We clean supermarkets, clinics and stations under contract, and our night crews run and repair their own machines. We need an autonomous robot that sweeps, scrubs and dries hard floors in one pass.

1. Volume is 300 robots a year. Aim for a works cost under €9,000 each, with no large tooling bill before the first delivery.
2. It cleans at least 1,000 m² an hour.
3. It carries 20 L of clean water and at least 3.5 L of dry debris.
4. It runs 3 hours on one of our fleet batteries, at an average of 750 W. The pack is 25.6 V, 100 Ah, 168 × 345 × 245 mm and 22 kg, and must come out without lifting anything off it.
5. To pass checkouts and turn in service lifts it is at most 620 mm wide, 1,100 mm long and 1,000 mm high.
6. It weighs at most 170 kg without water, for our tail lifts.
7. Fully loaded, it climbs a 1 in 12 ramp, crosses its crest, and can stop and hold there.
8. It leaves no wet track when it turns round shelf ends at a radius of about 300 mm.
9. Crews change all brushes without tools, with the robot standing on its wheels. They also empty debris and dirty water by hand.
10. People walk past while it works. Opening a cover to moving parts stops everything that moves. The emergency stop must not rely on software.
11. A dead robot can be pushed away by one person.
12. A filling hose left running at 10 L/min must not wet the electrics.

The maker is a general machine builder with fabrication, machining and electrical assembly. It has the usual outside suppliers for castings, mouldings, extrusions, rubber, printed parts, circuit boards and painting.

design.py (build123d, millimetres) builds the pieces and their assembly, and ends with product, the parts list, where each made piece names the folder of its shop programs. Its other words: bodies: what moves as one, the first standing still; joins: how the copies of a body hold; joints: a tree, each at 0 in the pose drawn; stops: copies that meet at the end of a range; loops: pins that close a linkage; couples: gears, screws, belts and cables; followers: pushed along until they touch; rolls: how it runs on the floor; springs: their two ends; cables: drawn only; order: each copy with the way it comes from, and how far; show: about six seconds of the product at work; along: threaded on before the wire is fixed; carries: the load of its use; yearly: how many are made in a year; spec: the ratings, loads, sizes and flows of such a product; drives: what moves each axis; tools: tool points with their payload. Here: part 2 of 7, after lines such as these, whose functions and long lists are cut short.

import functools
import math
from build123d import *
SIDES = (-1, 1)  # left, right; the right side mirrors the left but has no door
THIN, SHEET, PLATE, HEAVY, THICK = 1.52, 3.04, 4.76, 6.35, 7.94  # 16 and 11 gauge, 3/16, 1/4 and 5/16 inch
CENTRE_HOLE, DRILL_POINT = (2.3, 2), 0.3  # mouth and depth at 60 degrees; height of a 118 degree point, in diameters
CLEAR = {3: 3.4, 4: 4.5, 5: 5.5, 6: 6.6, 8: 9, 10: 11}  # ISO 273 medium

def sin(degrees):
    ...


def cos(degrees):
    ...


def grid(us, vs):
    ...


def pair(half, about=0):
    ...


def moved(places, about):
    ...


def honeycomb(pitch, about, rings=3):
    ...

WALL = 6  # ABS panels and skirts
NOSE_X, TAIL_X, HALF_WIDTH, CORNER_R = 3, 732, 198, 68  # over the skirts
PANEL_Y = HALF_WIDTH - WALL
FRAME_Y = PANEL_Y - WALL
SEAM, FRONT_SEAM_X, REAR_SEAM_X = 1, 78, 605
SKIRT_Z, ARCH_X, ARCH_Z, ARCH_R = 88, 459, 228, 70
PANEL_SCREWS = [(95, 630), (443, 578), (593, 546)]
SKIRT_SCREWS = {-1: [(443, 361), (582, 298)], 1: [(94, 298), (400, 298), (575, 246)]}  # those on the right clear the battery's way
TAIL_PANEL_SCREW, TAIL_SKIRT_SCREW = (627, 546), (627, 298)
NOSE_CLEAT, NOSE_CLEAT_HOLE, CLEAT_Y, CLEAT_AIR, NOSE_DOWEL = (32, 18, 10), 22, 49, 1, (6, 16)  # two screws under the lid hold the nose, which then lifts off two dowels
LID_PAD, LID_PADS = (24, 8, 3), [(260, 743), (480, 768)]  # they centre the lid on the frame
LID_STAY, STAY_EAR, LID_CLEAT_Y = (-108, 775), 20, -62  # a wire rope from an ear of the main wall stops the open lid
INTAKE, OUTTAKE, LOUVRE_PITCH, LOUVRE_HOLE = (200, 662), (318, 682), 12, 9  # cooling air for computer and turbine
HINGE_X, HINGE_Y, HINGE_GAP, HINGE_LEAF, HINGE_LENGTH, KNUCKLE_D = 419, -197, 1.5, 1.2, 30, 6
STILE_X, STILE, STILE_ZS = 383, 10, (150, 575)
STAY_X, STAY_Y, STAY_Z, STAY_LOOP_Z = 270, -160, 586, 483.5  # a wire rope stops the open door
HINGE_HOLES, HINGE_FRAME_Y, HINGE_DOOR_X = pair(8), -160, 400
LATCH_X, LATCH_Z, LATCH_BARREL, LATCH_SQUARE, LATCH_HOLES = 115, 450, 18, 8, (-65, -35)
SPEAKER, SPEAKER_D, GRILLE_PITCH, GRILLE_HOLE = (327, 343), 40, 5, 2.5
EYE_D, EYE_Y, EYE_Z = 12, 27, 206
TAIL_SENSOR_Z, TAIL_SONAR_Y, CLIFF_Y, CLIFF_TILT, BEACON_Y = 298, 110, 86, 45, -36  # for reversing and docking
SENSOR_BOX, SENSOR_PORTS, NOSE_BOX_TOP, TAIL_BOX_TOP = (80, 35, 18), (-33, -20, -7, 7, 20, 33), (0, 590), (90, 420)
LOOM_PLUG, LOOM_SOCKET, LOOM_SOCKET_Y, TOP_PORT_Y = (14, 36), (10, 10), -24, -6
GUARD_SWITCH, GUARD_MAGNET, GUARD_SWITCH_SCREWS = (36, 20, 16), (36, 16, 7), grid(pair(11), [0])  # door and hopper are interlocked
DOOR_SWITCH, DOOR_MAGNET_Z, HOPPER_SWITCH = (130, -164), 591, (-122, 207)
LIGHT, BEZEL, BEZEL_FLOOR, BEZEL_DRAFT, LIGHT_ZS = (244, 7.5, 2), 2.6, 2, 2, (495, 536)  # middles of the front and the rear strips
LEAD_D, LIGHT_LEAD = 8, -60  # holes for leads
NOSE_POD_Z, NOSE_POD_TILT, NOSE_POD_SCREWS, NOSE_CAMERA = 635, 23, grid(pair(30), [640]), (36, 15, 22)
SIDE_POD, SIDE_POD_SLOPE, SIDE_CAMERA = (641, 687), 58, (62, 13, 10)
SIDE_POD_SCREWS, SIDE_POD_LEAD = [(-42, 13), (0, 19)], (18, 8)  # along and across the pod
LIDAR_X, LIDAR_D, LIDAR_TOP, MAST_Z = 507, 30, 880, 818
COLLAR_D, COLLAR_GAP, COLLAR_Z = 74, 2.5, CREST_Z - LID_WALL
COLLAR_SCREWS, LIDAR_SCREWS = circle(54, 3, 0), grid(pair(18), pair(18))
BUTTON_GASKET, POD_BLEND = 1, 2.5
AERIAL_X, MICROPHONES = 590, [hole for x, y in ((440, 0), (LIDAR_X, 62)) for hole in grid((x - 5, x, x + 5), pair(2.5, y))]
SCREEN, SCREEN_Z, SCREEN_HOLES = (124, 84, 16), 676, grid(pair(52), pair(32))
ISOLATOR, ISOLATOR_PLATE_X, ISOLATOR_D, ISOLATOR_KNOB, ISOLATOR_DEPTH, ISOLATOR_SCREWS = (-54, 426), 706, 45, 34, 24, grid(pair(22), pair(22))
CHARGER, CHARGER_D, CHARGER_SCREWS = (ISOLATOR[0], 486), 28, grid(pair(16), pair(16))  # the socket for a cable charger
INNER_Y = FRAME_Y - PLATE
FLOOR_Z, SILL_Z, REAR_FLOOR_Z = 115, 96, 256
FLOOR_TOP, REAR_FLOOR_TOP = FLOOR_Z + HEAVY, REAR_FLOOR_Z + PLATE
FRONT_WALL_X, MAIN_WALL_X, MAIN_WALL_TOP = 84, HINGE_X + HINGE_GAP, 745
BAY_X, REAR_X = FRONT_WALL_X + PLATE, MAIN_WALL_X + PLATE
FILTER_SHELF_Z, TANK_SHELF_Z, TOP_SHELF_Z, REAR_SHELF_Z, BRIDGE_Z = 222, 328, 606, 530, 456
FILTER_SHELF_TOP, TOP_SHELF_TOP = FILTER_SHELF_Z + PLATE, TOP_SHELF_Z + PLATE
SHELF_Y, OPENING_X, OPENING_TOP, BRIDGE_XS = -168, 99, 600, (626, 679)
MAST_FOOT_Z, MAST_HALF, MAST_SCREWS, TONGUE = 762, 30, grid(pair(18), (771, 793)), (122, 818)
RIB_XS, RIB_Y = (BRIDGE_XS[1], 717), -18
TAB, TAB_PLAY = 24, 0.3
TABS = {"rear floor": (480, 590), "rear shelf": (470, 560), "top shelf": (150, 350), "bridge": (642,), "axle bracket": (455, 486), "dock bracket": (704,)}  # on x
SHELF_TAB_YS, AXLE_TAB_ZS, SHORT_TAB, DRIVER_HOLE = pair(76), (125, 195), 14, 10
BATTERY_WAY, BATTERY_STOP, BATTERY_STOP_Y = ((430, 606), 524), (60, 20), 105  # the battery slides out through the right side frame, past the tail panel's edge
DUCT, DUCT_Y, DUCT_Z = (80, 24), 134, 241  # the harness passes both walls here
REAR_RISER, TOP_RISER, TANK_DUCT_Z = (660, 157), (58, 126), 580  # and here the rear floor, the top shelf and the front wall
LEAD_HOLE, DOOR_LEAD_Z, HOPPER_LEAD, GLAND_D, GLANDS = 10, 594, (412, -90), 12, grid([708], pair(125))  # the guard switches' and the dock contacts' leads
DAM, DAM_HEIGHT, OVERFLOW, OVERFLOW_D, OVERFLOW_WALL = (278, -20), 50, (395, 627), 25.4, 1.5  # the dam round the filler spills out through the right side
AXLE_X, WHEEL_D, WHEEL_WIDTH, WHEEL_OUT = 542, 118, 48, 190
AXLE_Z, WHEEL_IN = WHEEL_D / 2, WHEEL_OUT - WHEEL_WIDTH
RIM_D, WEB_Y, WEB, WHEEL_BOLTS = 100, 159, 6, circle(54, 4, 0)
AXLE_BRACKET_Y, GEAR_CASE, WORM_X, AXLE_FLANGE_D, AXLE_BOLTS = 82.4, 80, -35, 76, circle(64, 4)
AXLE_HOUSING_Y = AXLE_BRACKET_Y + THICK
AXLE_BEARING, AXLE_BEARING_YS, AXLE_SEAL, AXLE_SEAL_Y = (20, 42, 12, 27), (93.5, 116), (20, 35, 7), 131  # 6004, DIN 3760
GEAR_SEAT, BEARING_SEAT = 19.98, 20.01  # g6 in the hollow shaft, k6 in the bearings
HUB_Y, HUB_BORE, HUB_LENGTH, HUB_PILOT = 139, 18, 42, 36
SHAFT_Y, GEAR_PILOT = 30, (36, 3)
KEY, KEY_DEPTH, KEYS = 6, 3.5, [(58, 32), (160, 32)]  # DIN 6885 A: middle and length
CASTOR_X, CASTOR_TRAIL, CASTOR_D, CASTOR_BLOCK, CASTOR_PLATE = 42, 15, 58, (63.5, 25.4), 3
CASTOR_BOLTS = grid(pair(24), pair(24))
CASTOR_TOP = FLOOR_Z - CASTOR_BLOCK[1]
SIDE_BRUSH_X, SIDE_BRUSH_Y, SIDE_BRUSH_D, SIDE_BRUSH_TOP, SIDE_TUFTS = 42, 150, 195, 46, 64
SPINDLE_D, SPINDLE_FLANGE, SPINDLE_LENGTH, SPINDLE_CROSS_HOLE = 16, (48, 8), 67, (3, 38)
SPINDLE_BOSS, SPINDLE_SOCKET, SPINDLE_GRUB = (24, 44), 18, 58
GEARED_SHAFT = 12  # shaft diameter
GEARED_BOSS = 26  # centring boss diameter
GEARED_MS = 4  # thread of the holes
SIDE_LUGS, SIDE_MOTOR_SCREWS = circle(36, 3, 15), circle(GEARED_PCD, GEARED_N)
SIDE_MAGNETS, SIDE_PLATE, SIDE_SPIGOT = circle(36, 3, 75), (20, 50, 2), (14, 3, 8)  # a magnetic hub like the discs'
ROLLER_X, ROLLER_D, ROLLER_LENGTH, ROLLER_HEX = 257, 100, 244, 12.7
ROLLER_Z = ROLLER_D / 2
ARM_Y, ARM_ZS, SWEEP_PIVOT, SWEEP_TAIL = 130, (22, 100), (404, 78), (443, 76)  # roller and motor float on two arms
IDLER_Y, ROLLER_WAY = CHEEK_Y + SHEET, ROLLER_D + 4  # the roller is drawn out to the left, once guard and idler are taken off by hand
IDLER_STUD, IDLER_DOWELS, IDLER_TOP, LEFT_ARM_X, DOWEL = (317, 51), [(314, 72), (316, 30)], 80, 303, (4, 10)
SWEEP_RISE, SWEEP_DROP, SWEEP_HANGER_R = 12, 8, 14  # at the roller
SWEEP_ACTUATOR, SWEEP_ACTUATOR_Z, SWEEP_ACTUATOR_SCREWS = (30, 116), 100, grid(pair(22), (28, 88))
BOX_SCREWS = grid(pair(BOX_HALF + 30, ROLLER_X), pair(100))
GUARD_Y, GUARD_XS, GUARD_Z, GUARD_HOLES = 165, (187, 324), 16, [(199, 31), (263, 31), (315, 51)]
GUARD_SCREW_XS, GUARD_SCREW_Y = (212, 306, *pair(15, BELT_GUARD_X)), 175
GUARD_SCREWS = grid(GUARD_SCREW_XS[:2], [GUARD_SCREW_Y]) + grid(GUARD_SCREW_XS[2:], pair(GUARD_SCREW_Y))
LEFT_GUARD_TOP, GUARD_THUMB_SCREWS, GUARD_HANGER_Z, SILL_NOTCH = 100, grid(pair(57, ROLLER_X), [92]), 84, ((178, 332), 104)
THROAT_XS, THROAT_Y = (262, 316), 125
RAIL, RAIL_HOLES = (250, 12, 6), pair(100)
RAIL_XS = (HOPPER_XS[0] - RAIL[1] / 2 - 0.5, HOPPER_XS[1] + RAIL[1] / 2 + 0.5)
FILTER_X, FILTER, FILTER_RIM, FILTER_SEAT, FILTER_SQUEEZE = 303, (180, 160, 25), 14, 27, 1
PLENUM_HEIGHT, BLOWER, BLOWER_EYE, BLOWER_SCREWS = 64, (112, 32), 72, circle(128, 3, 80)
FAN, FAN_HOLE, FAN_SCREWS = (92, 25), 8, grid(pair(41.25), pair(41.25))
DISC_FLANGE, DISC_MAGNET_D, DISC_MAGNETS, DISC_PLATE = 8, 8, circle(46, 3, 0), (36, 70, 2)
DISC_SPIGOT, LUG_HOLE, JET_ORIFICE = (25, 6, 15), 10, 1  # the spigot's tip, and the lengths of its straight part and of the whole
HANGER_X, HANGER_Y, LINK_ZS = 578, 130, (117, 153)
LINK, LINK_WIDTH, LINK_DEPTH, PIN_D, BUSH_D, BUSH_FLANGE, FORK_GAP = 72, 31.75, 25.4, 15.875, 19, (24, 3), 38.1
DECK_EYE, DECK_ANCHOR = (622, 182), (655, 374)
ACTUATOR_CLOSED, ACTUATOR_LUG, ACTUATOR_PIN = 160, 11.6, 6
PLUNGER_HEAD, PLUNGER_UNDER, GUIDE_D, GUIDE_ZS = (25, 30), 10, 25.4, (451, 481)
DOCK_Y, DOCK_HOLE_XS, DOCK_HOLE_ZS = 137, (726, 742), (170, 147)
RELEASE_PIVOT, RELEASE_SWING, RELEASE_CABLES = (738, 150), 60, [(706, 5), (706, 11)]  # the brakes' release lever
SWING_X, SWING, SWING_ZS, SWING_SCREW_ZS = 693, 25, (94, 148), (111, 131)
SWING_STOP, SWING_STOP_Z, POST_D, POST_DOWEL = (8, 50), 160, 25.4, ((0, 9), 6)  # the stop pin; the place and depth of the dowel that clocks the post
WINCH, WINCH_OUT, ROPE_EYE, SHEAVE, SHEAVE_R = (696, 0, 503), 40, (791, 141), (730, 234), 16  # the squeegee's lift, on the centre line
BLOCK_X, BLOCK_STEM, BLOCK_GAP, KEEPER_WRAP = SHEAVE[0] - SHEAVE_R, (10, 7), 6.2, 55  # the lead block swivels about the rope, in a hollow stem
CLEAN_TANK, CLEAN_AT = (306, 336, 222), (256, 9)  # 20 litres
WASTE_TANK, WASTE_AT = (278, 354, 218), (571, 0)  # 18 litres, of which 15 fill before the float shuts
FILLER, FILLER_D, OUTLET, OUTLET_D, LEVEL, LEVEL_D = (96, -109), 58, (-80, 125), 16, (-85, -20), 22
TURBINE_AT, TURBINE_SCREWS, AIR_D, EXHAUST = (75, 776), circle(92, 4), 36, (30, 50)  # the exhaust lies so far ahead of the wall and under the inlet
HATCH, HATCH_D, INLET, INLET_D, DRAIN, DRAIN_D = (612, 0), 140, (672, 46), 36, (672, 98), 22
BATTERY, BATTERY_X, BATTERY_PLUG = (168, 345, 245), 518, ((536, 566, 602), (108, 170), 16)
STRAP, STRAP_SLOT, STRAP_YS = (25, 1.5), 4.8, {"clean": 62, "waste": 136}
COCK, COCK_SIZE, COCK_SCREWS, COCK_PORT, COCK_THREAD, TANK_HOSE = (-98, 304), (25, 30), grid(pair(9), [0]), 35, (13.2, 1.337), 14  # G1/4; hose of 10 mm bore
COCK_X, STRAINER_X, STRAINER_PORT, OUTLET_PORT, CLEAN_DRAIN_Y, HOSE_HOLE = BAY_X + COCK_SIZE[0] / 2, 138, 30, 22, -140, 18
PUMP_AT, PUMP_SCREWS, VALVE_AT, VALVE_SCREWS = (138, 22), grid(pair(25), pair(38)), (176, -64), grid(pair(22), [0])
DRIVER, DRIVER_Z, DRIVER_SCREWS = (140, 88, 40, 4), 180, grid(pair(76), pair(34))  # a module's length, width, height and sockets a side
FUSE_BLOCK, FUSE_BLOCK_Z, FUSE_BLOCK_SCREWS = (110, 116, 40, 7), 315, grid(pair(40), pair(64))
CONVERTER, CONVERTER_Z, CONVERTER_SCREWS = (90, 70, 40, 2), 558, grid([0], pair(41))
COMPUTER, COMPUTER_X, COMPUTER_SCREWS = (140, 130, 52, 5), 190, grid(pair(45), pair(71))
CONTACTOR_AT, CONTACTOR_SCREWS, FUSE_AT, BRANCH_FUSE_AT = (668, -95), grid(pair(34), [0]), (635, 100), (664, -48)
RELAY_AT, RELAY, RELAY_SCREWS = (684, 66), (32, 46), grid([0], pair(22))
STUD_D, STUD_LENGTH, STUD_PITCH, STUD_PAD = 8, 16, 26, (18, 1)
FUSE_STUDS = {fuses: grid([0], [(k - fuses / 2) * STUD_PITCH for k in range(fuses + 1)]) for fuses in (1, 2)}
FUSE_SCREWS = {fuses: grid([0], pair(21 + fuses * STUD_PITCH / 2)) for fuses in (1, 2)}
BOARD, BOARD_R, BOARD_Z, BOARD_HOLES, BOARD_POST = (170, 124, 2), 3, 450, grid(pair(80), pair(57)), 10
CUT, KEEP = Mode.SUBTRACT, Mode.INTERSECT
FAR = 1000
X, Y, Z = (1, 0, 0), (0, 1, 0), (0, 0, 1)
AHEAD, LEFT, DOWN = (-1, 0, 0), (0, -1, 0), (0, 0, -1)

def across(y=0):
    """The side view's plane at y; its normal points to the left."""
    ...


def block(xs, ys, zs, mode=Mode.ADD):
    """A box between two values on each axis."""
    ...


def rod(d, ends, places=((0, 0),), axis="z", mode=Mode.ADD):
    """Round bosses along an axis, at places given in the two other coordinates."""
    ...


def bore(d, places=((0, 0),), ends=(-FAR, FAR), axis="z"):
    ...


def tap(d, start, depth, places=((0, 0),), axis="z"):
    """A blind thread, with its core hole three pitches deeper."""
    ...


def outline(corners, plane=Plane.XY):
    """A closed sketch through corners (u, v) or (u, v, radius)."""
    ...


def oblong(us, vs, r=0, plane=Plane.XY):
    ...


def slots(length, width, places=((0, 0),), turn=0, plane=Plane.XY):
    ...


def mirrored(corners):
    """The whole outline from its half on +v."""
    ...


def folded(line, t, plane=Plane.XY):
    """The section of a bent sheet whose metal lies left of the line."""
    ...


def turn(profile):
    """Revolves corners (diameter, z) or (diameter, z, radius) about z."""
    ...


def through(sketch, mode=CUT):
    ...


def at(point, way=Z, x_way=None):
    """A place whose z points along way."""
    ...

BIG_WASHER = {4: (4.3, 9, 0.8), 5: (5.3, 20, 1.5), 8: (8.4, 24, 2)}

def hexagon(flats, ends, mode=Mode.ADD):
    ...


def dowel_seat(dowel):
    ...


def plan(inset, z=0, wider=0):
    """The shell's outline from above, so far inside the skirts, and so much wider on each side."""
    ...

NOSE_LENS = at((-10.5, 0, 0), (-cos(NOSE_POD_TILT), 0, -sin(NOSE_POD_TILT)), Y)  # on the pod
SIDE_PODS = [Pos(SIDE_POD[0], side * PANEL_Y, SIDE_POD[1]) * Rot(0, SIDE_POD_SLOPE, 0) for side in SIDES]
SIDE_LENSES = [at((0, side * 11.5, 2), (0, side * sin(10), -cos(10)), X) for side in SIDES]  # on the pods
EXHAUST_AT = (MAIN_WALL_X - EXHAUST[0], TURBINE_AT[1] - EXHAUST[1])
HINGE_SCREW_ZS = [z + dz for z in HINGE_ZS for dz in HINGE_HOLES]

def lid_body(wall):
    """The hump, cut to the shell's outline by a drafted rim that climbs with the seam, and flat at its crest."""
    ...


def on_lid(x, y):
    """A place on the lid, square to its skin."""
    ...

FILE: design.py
def make_nose_pod():
    with BuildPart() as p:
        extrude(outline(mirrored([(-14, 45, 3), (20, 45, 17)]), Plane(origin=(0, 0, 0), x_dir=Z, z_dir=AHEAD)), 20)
        through(outline([(0, -20), (-2, -20), (-19.8, 22), (0, 22)], across()), KEEP)
        fillet(max((f for f in p.faces() if f.normal_at().X < -0.5), key=lambda f: f.area).edges(), POD_BLEND)
        extrude(outline(mirrored([(-15.5, 47.5, 4), (22.5, 47.5, 19.5)]), Plane(origin=(0, 0, 0), x_dir=Z, z_dir=AHEAD)), 2, taper=40)  # its foot blends into the panel
        extrude(slots(NOSE_CAMERA[0] + 0.4, NOSE_CAMERA[1] + 0.4, plane=Plane(NOSE_LENS)), 30, both=True, mode=CUT)
        bore(2.4, [(y, z - NOSE_POD_Z) for y, z in NOSE_POD_SCREWS], (-8, 0), "x")
    return p.part


def make_side_pod(side):
    """x runs down the pod, and its window looks ahead and down."""
    with BuildPart() as p:
        extrude(outline([(-side * 12, -2), (side * 22, 4, 2.5), (side * 22, 18, 4), (-side * 12, 30)], Plane.YZ), 60, both=True)
        through(outline([(-66, -side * 12), (-50, side * 23, 10), (54, side * 23, 3), (58, -side * 12)]), KEEP)
        fillet([e for f in p.faces() if abs(f.normal_at().X) > 0.3 for e in f.edges() if 0 < side * e.center().Y and e.bounding_box().size.X < 40], 2)
        add(SIDE_PODS[side > 0].inverse() * Solid.extrude(plan(WALL).face(), (0, 0, FAR)), mode=CUT)
        extrude(slots(SIDE_CAMERA[0] + 0.4, SIDE_CAMERA[1] + 0.4, plane=Plane(SIDE_LENSES[side > 0])), SIDE_CAMERA[2], both=True, mode=CUT)
        bore(2.4, SIDE_POD_SCREWS, pair(8), "y")
        bore(LEAD_D, [SIDE_POD_LEAD], pair(10), "y")
    return p.part


def make_camera(size):
    """A depth camera, its window on z = 0."""
    with BuildPart() as p:
        extrude(slots(*size[:2]), -size[2])
        bore(size[1] * 0.45, grid((-0.3 * size[0], 0, 0.3 * size[0]), [0]), (-0.6, 0))
    return p.part


def make_sensor(face, shank, depth):
    """Its face lies inside a raised rim."""
    with BuildPart() as p:
        turn([(0, -depth), (shank, -depth), (shank, 0), (face, 0), (face, 0.6), (face - 1, 1.4), (face - 2, 1.4), (face - 2, 0.4), (face - 3.5, 0.4), (face - 3.5, 1), (0, 1)])
    return p.part


def make_cliff_sensor():
    """Its x points up, and its slanted window looks down at the floor behind the squeegee."""
    with BuildPart() as p:
        turn([(0, -16), (EYE_D - 2, -16), (EYE_D - 2, 0), (16, 0), (16, 18), (0, 18)])
        split(bisect_by=Plane((0, 0, 10), z_dir=(-sin(CLIFF_TILT), 0, cos(CLIFF_TILT))), keep=Keep.BOTTOM)
    return p.part


def make_sensor_box():
    """Its back is on z = 0 and x points up. The sensors' ports are in its foot; the loom's socket and one more port are in its top."""
    width, high, deep = SENSOR_BOX
    with BuildPart() as p:
        extrude(oblong((-high, 0), pair(width / 2), 3), deep)
        rod(8, (-high - 4, -high), grid(SENSOR_PORTS, [deep / 2]), "x")
        rod(8, (0, 4), [(TOP_PORT_Y, deep / 2)], "x")
        bore(LOOM_SOCKET[0], [(LOOM_SOCKET_Y, deep / 2)], (-LOOM_SOCKET[1], 0), "x")
    return p.part


def make_loom_plug():
    (d, length), (spigot, depth) = LOOM_PLUG, LOOM_SOCKET
    with BuildPart() as p:
        turn([(0, 0.5 - depth), (spigot - 1, 0.5 - depth), (spigot + 0.04, 1 - depth), (spigot + 0.04, 0), (d, 0), (d, length - 8), (8, length), (0, length)])
    return p.part


def make_guard_switch():
    with BuildPart() as p:
        extrude(oblong(pair(GUARD_SWITCH[0] / 2), pair(GUARD_SWITCH[1] / 2), 2), GUARD_SWITCH[2])
        bore(CLEAR[4], GUARD_SWITCH_SCREWS)
    return p.part


def make_guard_magnet():
    with BuildPart() as p:
        extrude(oblong(pair(GUARD_MAGNET[0] / 2), pair(GUARD_MAGNET[1] / 2), 2), GUARD_MAGNET[2])
        bore(CLEAR[4], GUARD_SWITCH_SCREWS)
    return p.part


def make_light():
    with BuildPart() as p:
        extrude(slots(*LIGHT[:2], plane=Plane.XY.offset(BEZEL_FLOOR)), LIGHT[2])
    return p.part


def make_light_bezel():
    """A tray for the light bar, hollowed behind to lie on a corner of the panels."""
    with BuildPart() as p:
        extrude(slots(LIGHT[0] + 2 * BEZEL, LIGHT[1] + 2 * BEZEL, plane=Plane.XY.offset(-1)), 1 + BEZEL_FLOOR + LIGHT[2], taper=BEZEL_DRAFT)
        fillet(p.edges().group_by(Axis.Z)[-1], 1)
        extrude(slots(LIGHT[0] + 1, LIGHT[1] + 1, plane=Plane.XY.offset(BEZEL_FLOOR)), LIGHT[2], taper=-BEZEL_DRAFT, mode=CUT)
        fillet(p.edges().filter_by_position(Axis.Z, *pair(0.01, BEZEL_FLOOR)).filter_by(lambda e: abs(e.center().Y) < LIGHT[1] / 2 + 1 and abs(e.center().X) < LIGHT[0] / 2 + 1), 0.5)
        bore(2 * (CORNER_R - WALL), [(0, WALL - CORNER_R)], axis="x")
        bore(4, [(LIGHT_LEAD, 0)])
    return p.part


def make_lidar():
    top = COLLAR_Z - MAST_Z
    with BuildPart() as p:
        extrude(oblong(pair(24), pair(24), 5), top - 8)
        rod(63, (top - 8, top))
        rod(LIDAR_D, (top, top + 9))
        bore(3, LIDAR_SCREWS, (0, 8))
        bore(3, COLLAR_SCREWS, (top - 8, top))
    return p.part


def make_lidar_dome():
    low, high = COLLAR_Z + 9 - MAST_Z, LIDAR_TOP - MAST_Z
    with BuildPart() as p:
        turn([(0, low), (LIDAR_D, low), (LIDAR_D - 1, high, 13.5), (0, high)])
    return p.part


def make_stop_button():
    with BuildPart() as p:
        turn([(0, -30), (20, -30), (20, -12), (22, -12), (22, 0), (27, 0), (27, 2), (18, 3), (18, 5), (26, 5), (26, 20, 2), (0, 20)])
    return p.part


def make_power_button():
    with BuildPart() as p:
        turn([(0, -26), (14, -26), (14, -12), (16, -12), (16, 0), (19, 0), (19, 6), (17, 8), (13, 8), (13, 9), (0, 9)])
    return p.part


def make_panel_nut(d):
    with BuildPart() as p:
        hexagon(d + 4, (0, 4))
        bore(d)
    return p.part


def make_aerial():
    """A stub aerial that lies on the slope behind the lidar."""
    with BuildPart() as p:
        with Locations(at((-34, 0, 10.5), (cos(4), 0, -sin(4)))):
            Cone(4.5, 9.5, 45, align=(Align.CENTER, Align.CENTER, Align.MIN))
        rod(14, (-4, 6))
        add(Pos(on_lid(AERIAL_X, 0).position).inverse() * lid_body(0), mode=CUT)
    return p.part


def make_screen():
    with BuildPart() as p:
        extrude(oblong(pair(SCREEN[0] / 2), pair(SCREEN[1] / 2), 6), SCREEN[2])
        block(pair(54), pair(33), (SCREEN[2] - 0.5, FAR), CUT)
        bore(4, SCREEN_HOLES, (0, 8))
    return p.part


def studs(places, face, way=1):
    """Terminal studs, each on a metal pad whose face is at z = face."""
    rod(STUD_PAD[0], (face - way * STUD_PAD[1], face), places)
    rod(STUD_D, (face, face + way * STUD_LENGTH), places)


def make_isolator():
    """Its flange stands on z = 0, with the knob over it and the studs under it."""
    with BuildPart() as p:
        extrude(oblong(pair(28), pair(28), 5), 4)
        rod(ISOLATOR_D, (STUD_PAD[1] - ISOLATOR_DEPTH, 0))
        rod(ISOLATOR_KNOB, (0, 18))
        extrude(slots(ISOLATOR_KNOB, 10, turn=90), 32)
        studs(FUSE_STUDS[1], -ISOLATOR_DEPTH, -1)
        bore(CLEAR[4], ISOLATOR_SCREWS)
    return p.part


def make_charger_socket():
    """Its flange stands on z = 0; the contacts lie deep behind its cap."""
    with BuildPart() as p:
        extrude(oblong(pair(21), pair(21), 4), 4)
        rod(CHARGER_D, (-24, 18))
        extrude(slots(CHARGER_D - 6, 4), 24)
        bore(CLEAR[4], CHARGER_SCREWS)
    return p.part


def make_speaker():
    with BuildPart() as p:
        turn([(0, 2.5), (SPEAKER_D - 8, 0), (SPEAKER_D, 0), (SPEAKER_D, 3), (22, 6), (22, 11), (0, 11)])
    return p.part


def make_hinge_frame_leaf():
    """The leaf that lies on the main wall, with the outer knuckles and the pin."""
    half, reach = HINGE_LENGTH / 2, HINGE_FRAME_Y - HINGE_Y
    with BuildPart() as p:
        block((HINGE_GAP - HINGE_LEAF, HINGE_GAP), (0, reach + 7), pair(half))
        rod(KNUCKLE_D, pair(half))
        bore(KNUCKLE_D + 0.6, ends=pair(half / 3 + 0.1))
        rod(3, pair(half))
        rod(8, (HINGE_GAP - 5.5, HINGE_GAP), grid([reach], HINGE_HOLES), "x")  # weld nuts
        bore(4, grid([reach], HINGE_HOLES), axis="x")
    return p.part


def make_hinge_door_leaf():
    half, crank = HINGE_LENGTH / 2, STILE - FRAME_Y - HINGE_Y
    with BuildPart() as p:
        block((-HINGE_GAP, HINGE_LEAF - HINGE_GAP), (0, crank + HINGE_LEAF), pair(half))
        block((HINGE_DOOR_X - HINGE_X - 7, -HINGE_GAP), (crank, crank + HINGE_LEAF), pair(half))
        bore(KNUCKLE_D + 0.6)
        block((-HINGE_GAP, HINGE_LEAF - HINGE_GAP), (0, KNUCKLE_D), pair(half / 3))
        rod(KNUCKLE_D, pair(half / 3))
        bore(3.1)
        bore(3.9, grid([HINGE_DOOR_X - HINGE_X], HINGE_HOLES), axis="y")
    return p.part


CAM_DEPTH = PANEL_Y - INNER_Y + 0.7  # from the door's face to the cam
LATCH = at((LATCH_X, -PANEL_Y, LATCH_Z), LEFT, X)


def make_latch_body():
    with BuildPart() as p:
        extrude(oblong(pair(13), (-95, 21), 4), 7)
        for ends in ((-92, -72), (10, 18.5)):
            through(oblong(pair(10), ends, 2))
        for ends in ((-FAR, -72), (10, FAR)):  # both loops stand off the door
            block(pair(FAR), ends, (0, 4), CUT)
        rod(LATCH_BARREL, (0.1 - CAM_DEPTH, 0))
        bore(12.1)
        bore(4, grid([0], LATCH_HOLES), (0, 5.5))
    return p.part


def make_latch_handle():
    with BuildPart() as p:
        extrude(oblong(pair(9), (-72, 11), 4, Plane.XY.offset(7.1)), 10)
        fillet(p.edges().group_by(Axis.Z)[-1], 3)
        rod(12, (-CAM_DEPTH, 8))
        block(pair(LATCH_SQUARE / 2), pair(LATCH_SQUARE / 2), (0.3 - CAM_DEPTH - PLATE, 0))
        bore(5, ends=(-FAR, 0))
        rod(11, (15, 18), [(0, -60)])  # lock barrel
        block(pair(0.8), (-63.5, -56.5), (15, 18), CUT)
    return p.part


def make_latch_cam():
    with BuildPart() as p:
        extrude(oblong((-24, 10), pair(10), 5), PLATE)
        block(pair(LATCH_SQUARE / 2 + 0.1), pair(LATCH_SQUARE / 2 + 0.1), pair(FAR), CUT)
    return p.part


# ================================================================ frame: tabbed, welded and powder coated
def tabs(xs, t):
    for x in xs:
        block(pair(TAB / 2, x), pair(FRAME_Y - 0.5), (0, t))


def tab_slots(us, vs, plane=Plane.XY):
    """Slots for tabs, each given by its two ends on either axis."""
    for u, v in grid(us, vs):
        through(oblong(*[(min(ends) - TAB_PLAY / 2, max(ends) + TAB_PLAY / 2) for ends in (u, v)], plane=plane))


def both(y, t):
    """The faces of a plate on each side, the inner one y from the middle."""
    return [(side * y, side * (y + t)) for side in SIDES]


SHELF_TABS = [pair(TAB / 2, y) for y in SHELF_TAB_YS], [(z, z + PLATE) for z in (FILTER_SHELF_Z, TANK_SHELF_Z)]


def strap_slots(middle, size, y, reach=STRAP_SLOT):
    for way, along in grid(SIDES, pair(y, middle[1])):
        block([middle[0] + way * (size[0] / 2 + out) for out in (0, reach)], pair((STRAP[0] + TAB_PLAY) / 2, along), pair(FAR), CUT)


def make_side_frame(side):
    """The left one frames the door and lets the roller out. The right one stops the hopper, lets the battery out and carries the cooling fan."""
    with BuildPart() as p:
        extrude(outline([(FRONT_SEAM_X, SILL_Z), (448, SILL_Z, 8), (448, ARCH_Z + 8, 20), (660, ARCH_Z + 8, 8), (660, 590, 8), (612, 620, 8), (612, 764, 8),
                         (520, 764), (420, 757), (FRONT_SEAM_X, 708)]), PLATE)
        for x, z in LID_PADS:
            extrude(oblong(pair(LID_PAD[0] / 2 + 1, x), (z - 24, z + LID_PAD[1] / 2), 2), PLATE)
        if side < 0:
            through(oblong((OPENING_X, MAIN_WALL_X), (FLOOR_TOP, OPENING_TOP), 4))
            through(oblong(SILL_NOTCH[0], (0, SILL_NOTCH[1]), 4))
        else:
            x, z = SKIRT_SCREWS[side][1]
            through(outline([(OPENING_X, FILTER_SHELF_TOP + 8, 4), (x - 12, FILTER_SHELF_TOP + 8, 4), (x - 12, z + 12, 8), (MAIN_WALL_X, z + 12, 4), (MAIN_WALL_X, OPENING_TOP, 4), (OPENING_X, OPENING_TOP, 4)]))
            through(oblong(BATTERY_WAY[0], (REAR_FLOOR_TOP, BATTERY_WAY[1]), 4))
            bore(AIR_D + 2, [EXHAUST_AT])
            bore(FAN[0] - 6, [OUTTAKE])
            bore(FAN_HOLE, honeycomb(LOUVRE_PITCH, INTAKE))  # a grille over the fan's blades
            bore(OVERFLOW_D + 0.4, [OVERFLOW])
            bore(4, moved(FAN_SCREWS, INTAKE))
        for name, z, t in (("rear floor", REAR_FLOOR_Z, PLATE), ("rear shelf", REAR_SHELF_Z, PLATE), ("top shelf", TOP_SHELF_Z, PLATE), ("bridge", BRIDGE_Z, HEAVY)):
            tab_slots([pair(TAB / 2, x) for x in TABS[name]], [(z, z + t)])
        bore(4, [*PANEL_SCREWS, *SKIRT_SCREWS[side], TAIL_PANEL_SCREW, TAIL_SKIRT_SCREW])
    return p.part


RAILS = [Pos(x, 0, FLOOR_TOP) * Rot(0, 0, 90) for x in RAIL_XS]
RAIL_SCREWS = grid(RAIL_XS, RAIL_HOLES)
SWEEP_HANGER_Y = ARM_Y - BUSH_FLANGE[1] - 0.2 - THICK
SHELF_SCREWS = moved(PUMP_SCREWS, PUMP_AT) + moved(VALVE_SCREWS, VALVE_AT)
FILLER_AT = moved([FILLER], CLEAN_AT)[0]
NOSE_DOWELS = grid([NOSE_X + WALL + NOSE_CLEAT_HOLE], pair(CLEAT_Y))
TOP_CLEAT_SCREWS = moved(NOSE_DOWELS, (WALL, 0))
GUARD_HANGER_Y = GUARD_Y - THIN - PLATE


def make_front_floor():
    with BuildPart() as p:
        extrude(plan(WALL + 0.5), HEAVY, dir=Z)
        block((FRONT_SEAM_X - 0.5, FAR), pair(FAR), pair(FAR), CUT)
        block((FRONT_SEAM_X - 1, MAIN_WALL_X), pair(INNER_Y), (0, HEAVY))
        through(oblong(THROAT_XS, pair(THROAT_Y), 5))
        for side in SIDES:
            bore(GEARED_BOSS + 0.3, [(SIDE_BRUSH_X, side * SIDE_BRUSH_Y)])
            bore(CLEAR[GEARED_MS], moved(SIDE_MOTOR_SCREWS, (SIDE_BRUSH_X, side * SIDE_BRUSH_Y)))
        bore(CLEAR[6], moved(CASTOR_BOLTS, (CASTOR_X, 0)))
        bore(CLEAR[4], RAIL_SCREWS)
        bore(5, BOX_SCREWS)
        bore(dowel_seat(NOSE_DOWEL), NOSE_DOWELS)
        bore(4, GUARD_SCREWS)
        bore(TANK_HOSE + 2, [(COCK_X, CLEAN_DRAIN_Y)])
        tab_slots([pair(SHORT_TAB / 2, x) for x in GUARD_SCREW_XS[:2]], both(GUARD_HANGER_Y, PLATE)[:1])
        tab_slots([pair(SHORT_TAB / 2, SWEEP_PIVOT[0])], both(SWEEP_HANGER_Y, THICK))
    return p.part


def make_front_wall():
    """Seen from ahead: x points to the left side, y up."""
    with BuildPart() as p:
        block(pair(INNER_Y), (FLOOR_TOP, TOP_SHELF_Z), (-PLATE, 0))
        through(slots(*DUCT, [*grid(pair(DUCT_Y), [DUCT_Z]), (-DUCT_Y, TANK_DUCT_Z)]))
        tab_slots(*SHELF_TABS)
        bore(4, moved(DRIVER_SCREWS, (0, DRIVER_Z)) + moved(FUSE_BLOCK_SCREWS, (0, FUSE_BLOCK_Z)) + moved(CONVERTER_SCREWS, (0, CONVERTER_Z)))
        bore(3, moved(BOARD_HOLES, (0, BOARD_Z)))
        bore(CLEAR[4], moved(COCK_SCREWS, (-COCK[0], COCK[1])))
        bore(LEAD_HOLE, [(-DOOR_SWITCH[1], DOOR_LEAD_Z)])
    return p.part

def make_main_wall():
    """The wall between the bays, with a tongue for the turbine and the mast, and an ear for the lid's stay."""
    with BuildPart() as p:
        reach, top = TONGUE
        (outer, inner), ear_top = pair(STAY_EAR / 2, LID_STAY[0]), LID_STAY[1] + STAY_EAR / 2
        extrude(outline([(INNER_Y, SILL_Z), (INNER_Y, MAIN_WALL_TOP), (reach, MAIN_WALL_TOP, 10), (reach, top, 10), (-MAST_HALF, top, 5), (-MAST_HALF, MAIN_WALL_TOP, 10),
                         (inner, MAIN_WALL_TOP, 5), (inner, ear_top, 8), (outer, ear_top, 8), (outer, MAIN_WALL_TOP, 5), (-INNER_Y, MAIN_WALL_TOP), (-INNER_Y, SILL_Z)], Plane.YZ.offset(MAIN_WALL_X)), PLATE)
        through(slots(*DUCT, grid(pair(DUCT_Y), [DUCT_Z]), plane=Plane.YZ))
        tab_slots(*SHELF_TABS, Plane.YZ)
        tab_slots(both(AXLE_BRACKET_Y, THICK), [pair(TAB / 2, z) for z in AXLE_TAB_ZS], Plane.YZ)
        bore(AIR_D + 1, [TURBINE_AT], axis="x")
        bore(CLEAR[5], moved(TURBINE_SCREWS, TURBINE_AT), axis="x")
        bore(CLEAR[4], grid([HINGE_FRAME_Y], HINGE_SCREW_ZS), axis="x")
        bore(4, MAST_SCREWS + [LID_STAY] + moved(SWEEP_ACTUATOR_SCREWS, (0, SWEEP_ACTUATOR_Z)) + moved(GUARD_SWITCH_SCREWS, HOPPER_SWITCH), axis="x")
    return p.part


def make_mast():
    with BuildPart() as p:
        extrude(folded([(LIDAR_X + 26, MAST_Z), (REAR_X, MAST_Z), (REAR_X, MAST_FOOT_Z)], PLATE, across()), MAST_HALF, both=True)
        bore(CLEAR[4], MAST_SCREWS, axis="x")
        bore(CLEAR[3], moved(LIDAR_SCREWS, (LIDAR_X, 0)))
    return p.part


def bay_shelf():
    """A shelf of the front bay, tabbed into both its walls."""
    block((BAY_X, MAIN_WALL_X), (SHELF_Y, INNER_Y), (0, PLATE))
    for ys in SHELF_TABS[0]:
        block((FRONT_WALL_X + 0.5, REAR_X - 0.5), ys, (0, PLATE))


FILTER_WINDOW = pair(FILTER[0] / 2 - FILTER_RIM), pair(FILTER[1] / 2 - FILTER_RIM)


def make_filter_shelf():
    with BuildPart() as p:
        bay_shelf()
        through(oblong(*FILTER_WINDOW, 8, Plane((FILTER_X, 0, 0))))
        bore(4, SHELF_SCREWS)
        bore(HOSE_HOLE, [(COCK_X, COCK[0])])
        bore(LEAD_HOLE, [HOPPER_LEAD])
    return p.part


OUTLET_AT = moved([OUTLET], CLEAN_AT)[0]
TOP_RISERS, REAR_RISERS = (grid([x], pair(y)) for x, y in (TOP_RISER, REAR_RISER))


def make_tank_shelf():
    with BuildPart() as p:
        bay_shelf()
        through(oblong(pair(20, OUTLET_AT[0]), (OUTLET_AT[1] - 22, FAR), 15))
        strap_slots(CLEAN_AT, CLEAN_TANK, STRAP_YS["clean"])
        bore(DRIVER_HOLE, SHELF_SCREWS + moved(BLOWER_SCREWS, (FILTER_X, 0)))  # a driver reaches the screws below through these
    return p.part


def shelf(xs, t, lugs):
    """A shelf between the side frames that follows the inside of the panels beyond them."""
    extrude(plan(2 * WALL + 0.5), t, dir=Z)
    block(xs, pair(INNER_Y), pair(FAR), KEEP)
    tabs(lugs, t)


def make_top_shelf():
    with BuildPart() as p:
        shelf((0, MAIN_WALL_X), PLATE, TABS["top shelf"])
        bore(6, TOP_CLEAT_SCREWS)
        through(oblong((0, 36), (-2, 34), 4))  # for the nose's plug
        through(slots(*DUCT, TOP_RISERS, 90))
        bore(FILLER_D, [FILLER_AT])
        bore(4, [(COMPUTER_X + v, u) for u, v in COMPUTER_SCREWS] + [(STAY_X, STAY_Y)] + moved(GUARD_SWITCH_SCREWS, DOOR_SWITCH))
    return p.part


def make_dam():
    """Seal-welded to the top shelf, the left side frame and the main wall, it makes a sump of 1.1 litres round the filler."""
    x, y = DAM
    with BuildPart() as p:
        extrude(folded([(x, -INNER_Y), (x, y), (MAIN_WALL_X, y)], SHEET, Plane.XY.offset(TOP_SHELF_TOP)), DAM_HEIGHT)
        bore(OVERFLOW_D + 0.4, [OVERFLOW], axis="y")
    return p.part


OVERFLOW_YS = (DAM[1] - 4, HALF_WIDTH - 1)


def make_overflow_pipe():
    with BuildPart() as p:
        rod(OVERFLOW_D, OVERFLOW_YS)
        bore(OVERFLOW_D - 2 * OVERFLOW_WALL)
    return p.part


SWITCHGEAR_SCREWS = (moved(CONTACTOR_SCREWS, CONTACTOR_AT) + moved(FUSE_SCREWS[1], FUSE_AT) + moved([(v, u) for u, v in FUSE_SCREWS[2]], BRANCH_FUSE_AT)
                     + moved(RELAY_SCREWS, RELAY_AT))
ROPE_TANGENT = Vector(BLOCK_X, 0, SHEAVE[1])
ROPE_WAY = (Vector(WINCH) - ROPE_TANGENT).normalized()


def make_rear_floor():
    with BuildPart() as p:
        shelf((REAR_X, FAR), PLATE, TABS["rear floor"])
        tab_slots([pair(STRAP[0] / 2, BATTERY_X)], both(BATTERY[1] / 2, STRAP_SLOT))
        tab_slots([pair(TAB / 2, x) for x in TABS["axle bracket"]], both(AXLE_BRACKET_Y, THICK))
        tab_slots([pair(SHORT_TAB / 2, HANGER_X)], both(HANGER_Y, PLATE))
        tab_slots([pair(SHORT_TAB / 2, x) for x in TABS["dock bracket"]], both(DOCK_Y, HEAVY))
        through(oblong((613, 659), (-19, 51), 16))  # for the deck's actuator
        bore(10.5, [(SWING_X, 0)])
        bore(DOWEL[0] + 0.1, moved(POST_DOWEL[:1], (SWING_X, 0)))
        extrude(oblong(pair(11, BLOCK_X), pair(14), 4), PLATE)
        bore(BLOCK_STEM[0] + 0.3, [(BLOCK_X, 0)])
        bore(GLAND_D + 0.2, GLANDS)
        through(slots(*DUCT, REAR_RISERS))
        bore(4, SWITCHGEAR_SCREWS)
    return p.part


def make_rear_shelf():
    with BuildPart() as p:
        shelf((REAR_X, FAR), PLATE, TABS["rear shelf"])
        strap_slots(WASTE_AT, WASTE_TANK, STRAP_YS["waste"], 20)
        through(oblong((INLET[0] - 29, FAR), (INLET[1] - 29, DRAIN[1] + 21), 20))  # open to the rear, so that the tank slides in
        bore(BIG_WASHER[8][1] + 2, [(DECK_ANCHOR[0], 0)])  # for the plunger's washer and screw
    return p.part


def make_battery_stop():
    with BuildPart() as p:
        length, high = BATTERY_STOP
        extrude(outline([(-length / 2, 0), (length / 2, 0), (length / 2, high, 6), (-length / 2, high, 6)]), PLATE)
    return p.part


def make_bridge():
    with BuildPart() as p:
        block(BRIDGE_XS, pair(INNER_Y), (0, HEAVY))
        block((660, FAR), (120, FAR), pair(FAR), CUT)
        block((660, FAR), (-120, -FAR), pair(FAR), CUT)
        tabs(TABS["bridge"], HEAVY)
        bore(GUIDE_D + 0.2, [(DECK_ANCHOR[0], 0)])
    return p.part


def make_post_rib():
    """It ties the rear floor beside the swing post, the bridge, and the rear shelf beside the squeegee's actuator."""
    with BuildPart() as p:
        block(RIB_XS, (REAR_FLOOR_TOP, REAR_SHELF_Z), (0, PLATE))
    return p.part


def make_isolator_plate():
    y, low, high = ISOLATOR[0], ISOLATOR[1] - 32, CHARGER[1] + 26
    with BuildPart() as p:
        extrude(outline([(RIB_Y - PLATE, low), (RIB_Y - PLATE, high), (y - 32, high, 6), (y - 32, low, 6)]), PLATE)
        bore(ISOLATOR_D + 1, [ISOLATOR])
        bore(CHARGER_D + 1, [CHARGER])
        bore(4, moved(ISOLATOR_SCREWS, ISOLATOR) + moved(CHARGER_SCREWS, CHARGER))
    return p.part


def top_tabs(xs, length, t, z=REAR_FLOOR_Z):
    """Tabs that go up into a floor."""
    for x in xs:
        block(pair(length / 2, x), (z, z + PLATE - 0.5), (0, t))


def make_axle_bracket():
    r, rear = AXLE_FLANGE_D / 2 + 3, AXLE_X + AXLE_FLANGE_D / 2
    with BuildPart() as p:
        extrude(outline([(REAR_X, SILL_Z), (470, SILL_Z, 20), (AXLE_X - r * 0.6, AXLE_Z - r, r - 1), (rear, AXLE_Z - r, 36), (rear, AXLE_Z + r * 0.7, 25),
                         (AXLE_X + 6, AXLE_Z + 56, 20), (504, REAR_FLOOR_Z), (REAR_X + 12, REAR_FLOOR_Z), (REAR_X, REAR_FLOOR_Z - 12)]), THICK)
        top_tabs(TABS["axle bracket"], TAB, THICK)
        for z in AXLE_TAB_ZS:
            block((MAIN_WALL_X + 0.5, REAR_X), pair(TAB / 2, z), (0, THICK))
        bore(GEAR_PILOT[0] + 0.3, [(AXLE_X, AXLE_Z)])
        bore(CLEAR[6], moved(AXLE_BOLTS, (AXLE_X, AXLE_Z)))
    return p.part


def make_link_hanger():
    """Its slots set the slope of the deck's links."""
    edge = [(14, REAR_FLOOR_Z), (14, 205), (20, 180, 40), (19, 102, 12)]
    with BuildPart() as p:
        extrude(outline([*edge, *[(-c[0], *c[1:]) for c in reversed(edge)]]), PLATE)
        top_tabs([0], SHORT_TAB, PLATE)
        through(slots(26, 8.4, [(0, z + 8.8) for z in LINK_ZS], 90))
        bore(6.6, [(0, 201)])
    return p.part


def make_dock_bracket():
    with BuildPart() as p:
        extrude(outline([(690, REAR_FLOOR_Z), (690, 138, 14), (749, 138, 7), (749, 196, 6), (733, 202, 6), (728, 214, 6), (717, 224, 6), (717, REAR_FLOOR_Z)]), HEAVY)
        top_tabs(TABS["dock bracket"], SHORT_TAB, HEAVY)
        bore(CLEAR[4], grid(DOCK_HOLE_XS, DOCK_HOLE_ZS))
    return p.part


def make_actuator_lug():
    with BuildPart() as p:
        extrude(outline([(-15, REAR_SHELF_Z - WINCH[2]), (-10, -10, 8), (10, -10, 8), (15, REAR_SHELF_Z - WINCH[2])]), SHEET)
        bore(ACTUATOR_PIN + 0.3)
    return p.part


def make_guard_hanger():
    """It takes the left guard's thumb screws; the roller and its idler pass under its arch."""
    front, rear = GUARD_XS[0] + 4, GUARD_XS[1]
    with BuildPart() as p:
        extrude(outline([(front, FLOOR_Z), (front, GUARD_HANGER_Z, 4), (rear, GUARD_HANGER_Z, 4), (rear, FLOOR_Z)]), PLATE)
        top_tabs(GUARD_SCREW_XS[:2], SHORT_TAB, PLATE, FLOOR_Z)
        bore(ROLLER_WAY + 2, [(ROLLER_X, ROLLER_Z)])
        bore(4, GUARD_THUMB_SCREWS)
    return p.part


def make_sweep_hanger():
    (x, z), r = SWEEP_PIVOT, SWEEP_HANGER_R
    with BuildPart() as p:
        extrude(outline([(x - r, FLOOR_Z), (x - r, z - r, r - 1), (MAIN_WALL_X, z - r, r - 1), (MAIN_WALL_X, FLOOR_Z)]), THICK)
        top_tabs([x], SHORT_TAB, THICK, FLOOR_Z)
        bore(BUSH_D, [SWEEP_PIVOT])
    return p.part


def make_grommet():
    with BuildPart() as p:
        extrude(slots(*DUCT), PLATE)
        for start in (-1.5, PLATE):
            extrude(slots(DUCT[0] + 3, DUCT[1] + 3, plane=Plane.XY.offset(start)), 1.5)
        through(slots(DUCT[0] - 3, DUCT[1] - 3))
    return p.part


def make_hose_bush():
    """It is pressed in from above, and ends flush over the hopper's seal."""
    with BuildPart() as p:
        turn([(TANK_HOSE + 0.4, 0), (HOSE_HOLE, 0), (HOSE_HOLE + 0.4, 1), (HOSE_HOLE + 0.4, PLATE), (HOSE_HOLE + 4, PLATE), (HOSE_HOLE + 4, PLATE + 1.5), (TANK_HOSE + 0.4, PLATE + 1.5)])
    return p.part


def make_lead_grommet():
    """It is pushed in by its tapered lip."""
    hole = LEAD_HOLE
    with BuildPart() as p:
        turn([(hole - 4, -1.5), (hole + 3, -1.5), (hole + 3, 0), (hole, 0), (hole, PLATE), (hole + 1.4, PLATE), (hole - 1, PLATE + 2.5), (hole - 4, PLATE + 2.5)])
    return p.part


# ================================================================ traction; round pieces have z pointing out from their inner end
HOUSING_LENGTH = AXLE_SEAL_Y + AXLE_SEAL[2] - AXLE_HOUSING_Y
HOUSING_SEAT = AXLE_BEARING_YS[1] + AXLE_BEARING[2] - AXLE_HOUSING_Y
AXLE_HOUSING = [(AXLE_BEARING[1] + 1, 0), (AXLE_FLANGE_D, 0), (AXLE_FLANGE_D, 8), (52, 8), (52, HOUSING_LENGTH - 1), (50, HOUSING_LENGTH),
                (AXLE_SEAL[1] + 1, HOUSING_LENGTH), (AXLE_SEAL[1], HOUSING_LENGTH - 0.5), (AXLE_SEAL[1], HOUSING_SEAT), (AXLE_BEARING[1], HOUSING_SEAT), (AXLE_BEARING[1], 0.5)]
COLLAR_ZS = (AXLE_BEARING_YS[0] + AXLE_BEARING[2] - SHAFT_Y, AXLE_BEARING_YS[1] - SHAFT_Y)
SHAFT_END = HUB_Y + HUB_LENGTH - 0.5 - SHAFT_Y
WHEEL_SHAFT = [(0, CENTRE_HOLE[1]), (CENTRE_HOLE[0], 0), (GEAR_SEAT - 1, 0), (GEAR_SEAT, 0.5), (GEAR_SEAT, AXLE_BRACKET_Y - SHAFT_Y), (BEARING_SEAT, AXLE_BRACKET_Y + 1 - SHAFT_Y),
               (BEARING_SEAT, COLLAR_ZS[0]), (24.5, COLLAR_ZS[0]), (24.5, COLLAR_ZS[1]), (BEARING_SEAT, COLLAR_ZS[1]), (BEARING_SEAT, HUB_Y - SHAFT_Y),
               (HUB_BORE - 0.03, HUB_Y - SHAFT_Y), (HUB_BORE - 0.03, SHAFT_END - 0.5), (HUB_BORE - 1, SHAFT_END), (0, SHAFT_END)]
HUB_FACE = WEB_Y - HUB_Y
WHEEL_HUB = [(HUB_BORE + 0.6, 0), (HUB_PILOT, 0), (HUB_PILOT, HUB_FACE - 9), (68, HUB_FACE - 9), (68, HUB_FACE), (HUB_PILOT - 0.05, HUB_FACE),
             (HUB_PILOT - 0.05, HUB_LENGTH - 0.4), (HUB_PILOT - 0.85, HUB_LENGTH), (HUB_BORE, HUB_LENGTH), (HUB_BORE, 0.3)]
WEB_Z = WEB_Y - WHEEL_IN
WHEEL_RIM = [(86, 0), (RIM_D - 1, 0), (RIM_D, 0.5), (RIM_D, WHEEL_WIDTH - 0.5), (RIM_D - 1, WHEEL_WIDTH), (94, WHEEL_WIDTH), (92, WHEEL_WIDTH - 1), (92, WEB_Z + WEB + 9),
             (82, WEB_Z + WEB + 7), (80, WEB_Z + WEB), (HUB_PILOT, WEB_Z + WEB), (HUB_PILOT, WEB_Z + 0.4), (HUB_PILOT + 0.8, WEB_Z), (84, WEB_Z), (84, 1)]
HUB_KEYWAY = HUB_BORE / 2 + 2.8
RING_SEAT = AXLE_BEARING_YS[0] - AXLE_HOUSING_Y - 0.15
RING_END = 0.3 - THICK - GEAR_PILOT[1]
PILOT_RING = [(31.6, RING_END), (GEAR_PILOT[0] - 1, RING_END), (GEAR_PILOT[0] - 0.04, RING_END + 0.5), (GEAR_PILOT[0] - 0.04, 0), (AXLE_BEARING[1] - 0.04, 0),
              (AXLE_BEARING[1] - 0.04, RING_SEAT - 0.4), (AXLE_BEARING[1] - 0.84, RING_SEAT), (36, RING_SEAT), (31, RING_SEAT - 2.5), (31, RING_END + 0.3)]


def make_axle_housing():
    with BuildPart() as p:
        turn(AXLE_HOUSING)
        bore(CLEAR[6], AXLE_BOLTS)
    return p.part


def make_pilot_ring():
    """It centres the axle housing on the gear case, through the bracket."""
    with BuildPart() as p:
        turn(PILOT_RING)
    return p.part


def key_seat(k):
    """The floor of the gear's (0) or the hub's (1) keyway, on the shaft."""
    return at(((AXLE_BEARING[0], HUB_BORE)[k] / 2 - KEY_DEPTH, 0, KEYS[k][0] - SHAFT_Y), X)


def make_wheel_shaft():
    with BuildPart() as p:
        turn(WHEEL_SHAFT)
        for k, (_, length) in enumerate(KEYS):
            extrude(slots(length, KEY, plane=Plane(key_seat(k))), KEY, mode=CUT)
        tap(8, SHAFT_END, -16)
    return p.part


def make_wheel_hub():
    with BuildPart() as p:
        turn(WHEEL_HUB)
        block((0, HUB_KEYWAY), pair(KEY / 2), pair(FAR), CUT)
        bore(6, WHEEL_BOLTS)
    return p.part


def make_wheel_rim():
    with BuildPart() as p:
        turn(WHEEL_RIM)
        bore(CLEAR[6], WHEEL_BOLTS)
    return p.part


def make_tyre():
    """Moulded onto its primed rim."""
    with BuildPart() as p:
        turn([*WHEEL_RIM[4:0:-1], (WHEEL_D, 0, 3), (WHEEL_D, WHEEL_WIDTH, 3)])
    return p.part


def make_traction_motor():
    """Right-angle gear case about the axle, with motor, brake and encoder stacked on its input."""
    half, shaft = GEAR_CASE / 2, [(WORM_X, 0)]
    with BuildPart() as p:
        rod(64, pair(half), axis="y")
        for side in SIDES:
            rod(AXLE_FLANGE_D, (side * (half - 12), side * half), axis="y")
        rod(44, (-27, 42), shaft)
        extrude(oblong(pair(34, WORM_X), pair(34), 8, Plane.XY.offset(40)), 10)
        rod(66, (50, 122), shaft)  # 350 W brushless motor
        rod(58, (122, 125), shaft)
        rod(66, (125, 150), shaft)  # spring-applied brake
        block(pair(4, WORM_X - 35), pair(6), (128, 176))  # its hand release, pulled by a Bowden cable
        rod(42, (150, 164), shaft)  # encoder
        bore(30.2, axis="y")
        bore(40.2, ends=pair(10.1), axis="y")
        for side in SIDES:
            bore(6, AXLE_BOLTS, (side * (half - 12), side * half), "y")
            bore(GEAR_PILOT[0], ends=(side * (half - GEAR_PILOT[1]), side * half), axis="y")
    return p.part


def make_traction_output():
    with BuildPart() as p:
        rod(30, (0, GEAR_CASE - 1))
        rod(40, pair(10, (GEAR_CASE - 1) / 2))  # its gear
        bore(AXLE_BEARING[0] + 0.01)
        block((0, AXLE_BEARING[0] / 2 + 2.8), pair(KEY / 2), pair(FAR), CUT)
    return p.part


def make_release_base():
    """Drawn in the side view; it stands on z = 0. Two Bowden cables leave its top."""
    with BuildPart() as p:
        extrude(oblong((698, 749), pair(11, RELEASE_PIVOT[1]), 5), -16)
        rod(8, (-23, 0), [RELEASE_PIVOT])
        bore(4, grid(DOCK_HOLE_XS, DOCK_HOLE_ZS[1:]), (-9, 0))
    return p.part


def make_release_lever():
    x, z = RELEASE_PIVOT
    with BuildPart() as p:
        extrude(slots(84, 16, [(x - 34, z)], plane=Plane.XY.offset(-16.1)), -6)
        rod(14, (-34, -20), [(x - 66, z)])
        bore(8.05, [RELEASE_PIVOT])
    return p.part


def make_castor_block():
    with BuildPart() as p:
        block(pair(CASTOR_BLOCK[0] / 2), pair(CASTOR_BLOCK[0] / 2), (0, CASTOR_BLOCK[1]))
        bore(CLEAR[6], CASTOR_BOLTS)
    return p.part


def make_castor_plate():
    with BuildPart() as p:
        extrude(oblong(pair(31), pair(31), 6, Plane.XY.offset(CASTOR_TOP)), -CASTOR_PLATE)
        rod(50, (74, CASTOR_TOP - CASTOR_PLATE))
        bore(CLEAR[6], CASTOR_BOLTS)
        bore(14.1, ends=(0, 84))
    return p.part


def make_castor_fork():
    """A sprung fork: the wheel rides in two rockers. It trails toward +x."""
    hub = (CASTOR_TRAIL, CASTOR_D / 2)
    with BuildPart() as p:
        rod(50, (67, 73.9))
        rod(14, (70, 83.9))
        extrude(outline([(14, 68), (-44, 68, 5), (-44, 52, 5), (-40, 30, 9), (-16, 30, 6), (-8, 54, 8)], across()), 21, both=True)
        extrude(outline([(-34, 34, 4), (-34, 48, 4), (2, 56, 4), (36, 28, 10), (16, 10, 10)], across()), 19, both=True)
        block((-18, FAR), pair(16.5), (0, 60), CUT)
        rod(11, pair(24), [hub, (-26, 41), (-20, 58)], "y")
        rod(12, (68, 73), [(-36, 0)])  # spring adjuster
    return p.part


def make_castor_wheel():
    r = CASTOR_D
    with BuildPart() as p:
        turn([(11.2, -16), (r, -16, 3), (r, -1, 2), (r - 12, -1), (r - 12, 1), (r, 1, 2), (r, 16, 3), (11.2, 16)])
    return p.part


# ================================================================ sweeper
SOCKET_FLOOR = SPINDLE_LENGTH - SPINDLE_SOCKET
SPINDLE = [(0, -SIDE_SPIGOT[2]), (SIDE_SPIGOT[0], -SIDE_SPIGOT[2]), (SIDE_PLATE[0] - 0.4, -SIDE_SPIGOT[1]), (SIDE_PLATE[0] - 0.4, 0), (SPINDLE_FLANGE[0], 0), (SPINDLE_FLANGE[0], SPINDLE_FLANGE[1]), (SPINDLE_D, SPINDLE_FLANGE[1]), (SPINDLE_D, SPINDLE_BOSS[1]), SPINDLE_BOSS,
           (SPINDLE_BOSS[0], SPINDLE_LENGTH - 0.5), (SPINDLE_BOSS[0] - 1, SPINDLE_LENGTH), (GEARED_SHAFT, SPINDLE_LENGTH), (GEARED_SHAFT, SOCKET_FLOOR), (0, SOCKET_FLOOR - DRILL_POINT * GEARED_SHAFT)]


def make_brush_spindle():
    with BuildPart() as p:
        turn(SPINDLE)
        bore(5, [(0, SPINDLE_GRUB)], (0, FAR), "x")
        bore(SPINDLE_CROSS_HOLE[0], [(0, SPINDLE_CROSS_HOLE[1])], axis="y")
        bore(5, SIDE_LUGS)
        bore(DISC_MAGNET_D + 0.1, SIDE_MAGNETS)
    return p.part


def make_side_brush():
    root, knee, tip = Vector(33, 0, SIDE_BRUSH_TOP - 7), Vector(SIDE_BRUSH_D / 2 - 3.5, 0, 5), Vector(SIDE_BRUSH_D / 2 - 1.5, 0, 0.5)
    with BuildPart() as tuft:
        for start, end, radii in ((root, knee, (1.5, 2.4)), (knee + (knee - tip) * 0.25, tip, (2, 1.2))):
            with Locations(at(start, end - start, Y)):
                Cone(*radii, (end - start).length, align=(Align.CENTER, Align.CENTER, Align.MIN))
    with BuildPart() as p:
        turn([(0, 28), (56, 28), (78, SIDE_BRUSH_TOP - 6), (78, SIDE_BRUSH_TOP - 3), (72, SIDE_BRUSH_TOP), (0, SIDE_BRUSH_TOP)])
        with Locations(*[Rot(0, 0, k * 360 / SIDE_TUFTS) for k in range(SIDE_TUFTS)]):
            add(tuft.part)
        bore(SIDE_PLATE[1], ends=(SIDE_BRUSH_TOP - SIDE_PLATE[2], FAR))
        bore(SIDE_PLATE[0], ends=(SIDE_BRUSH_TOP - 10, FAR))
        bore(LUG_HOLE, SIDE_LUGS, (SIDE_BRUSH_TOP - 10, FAR))
    return p.part
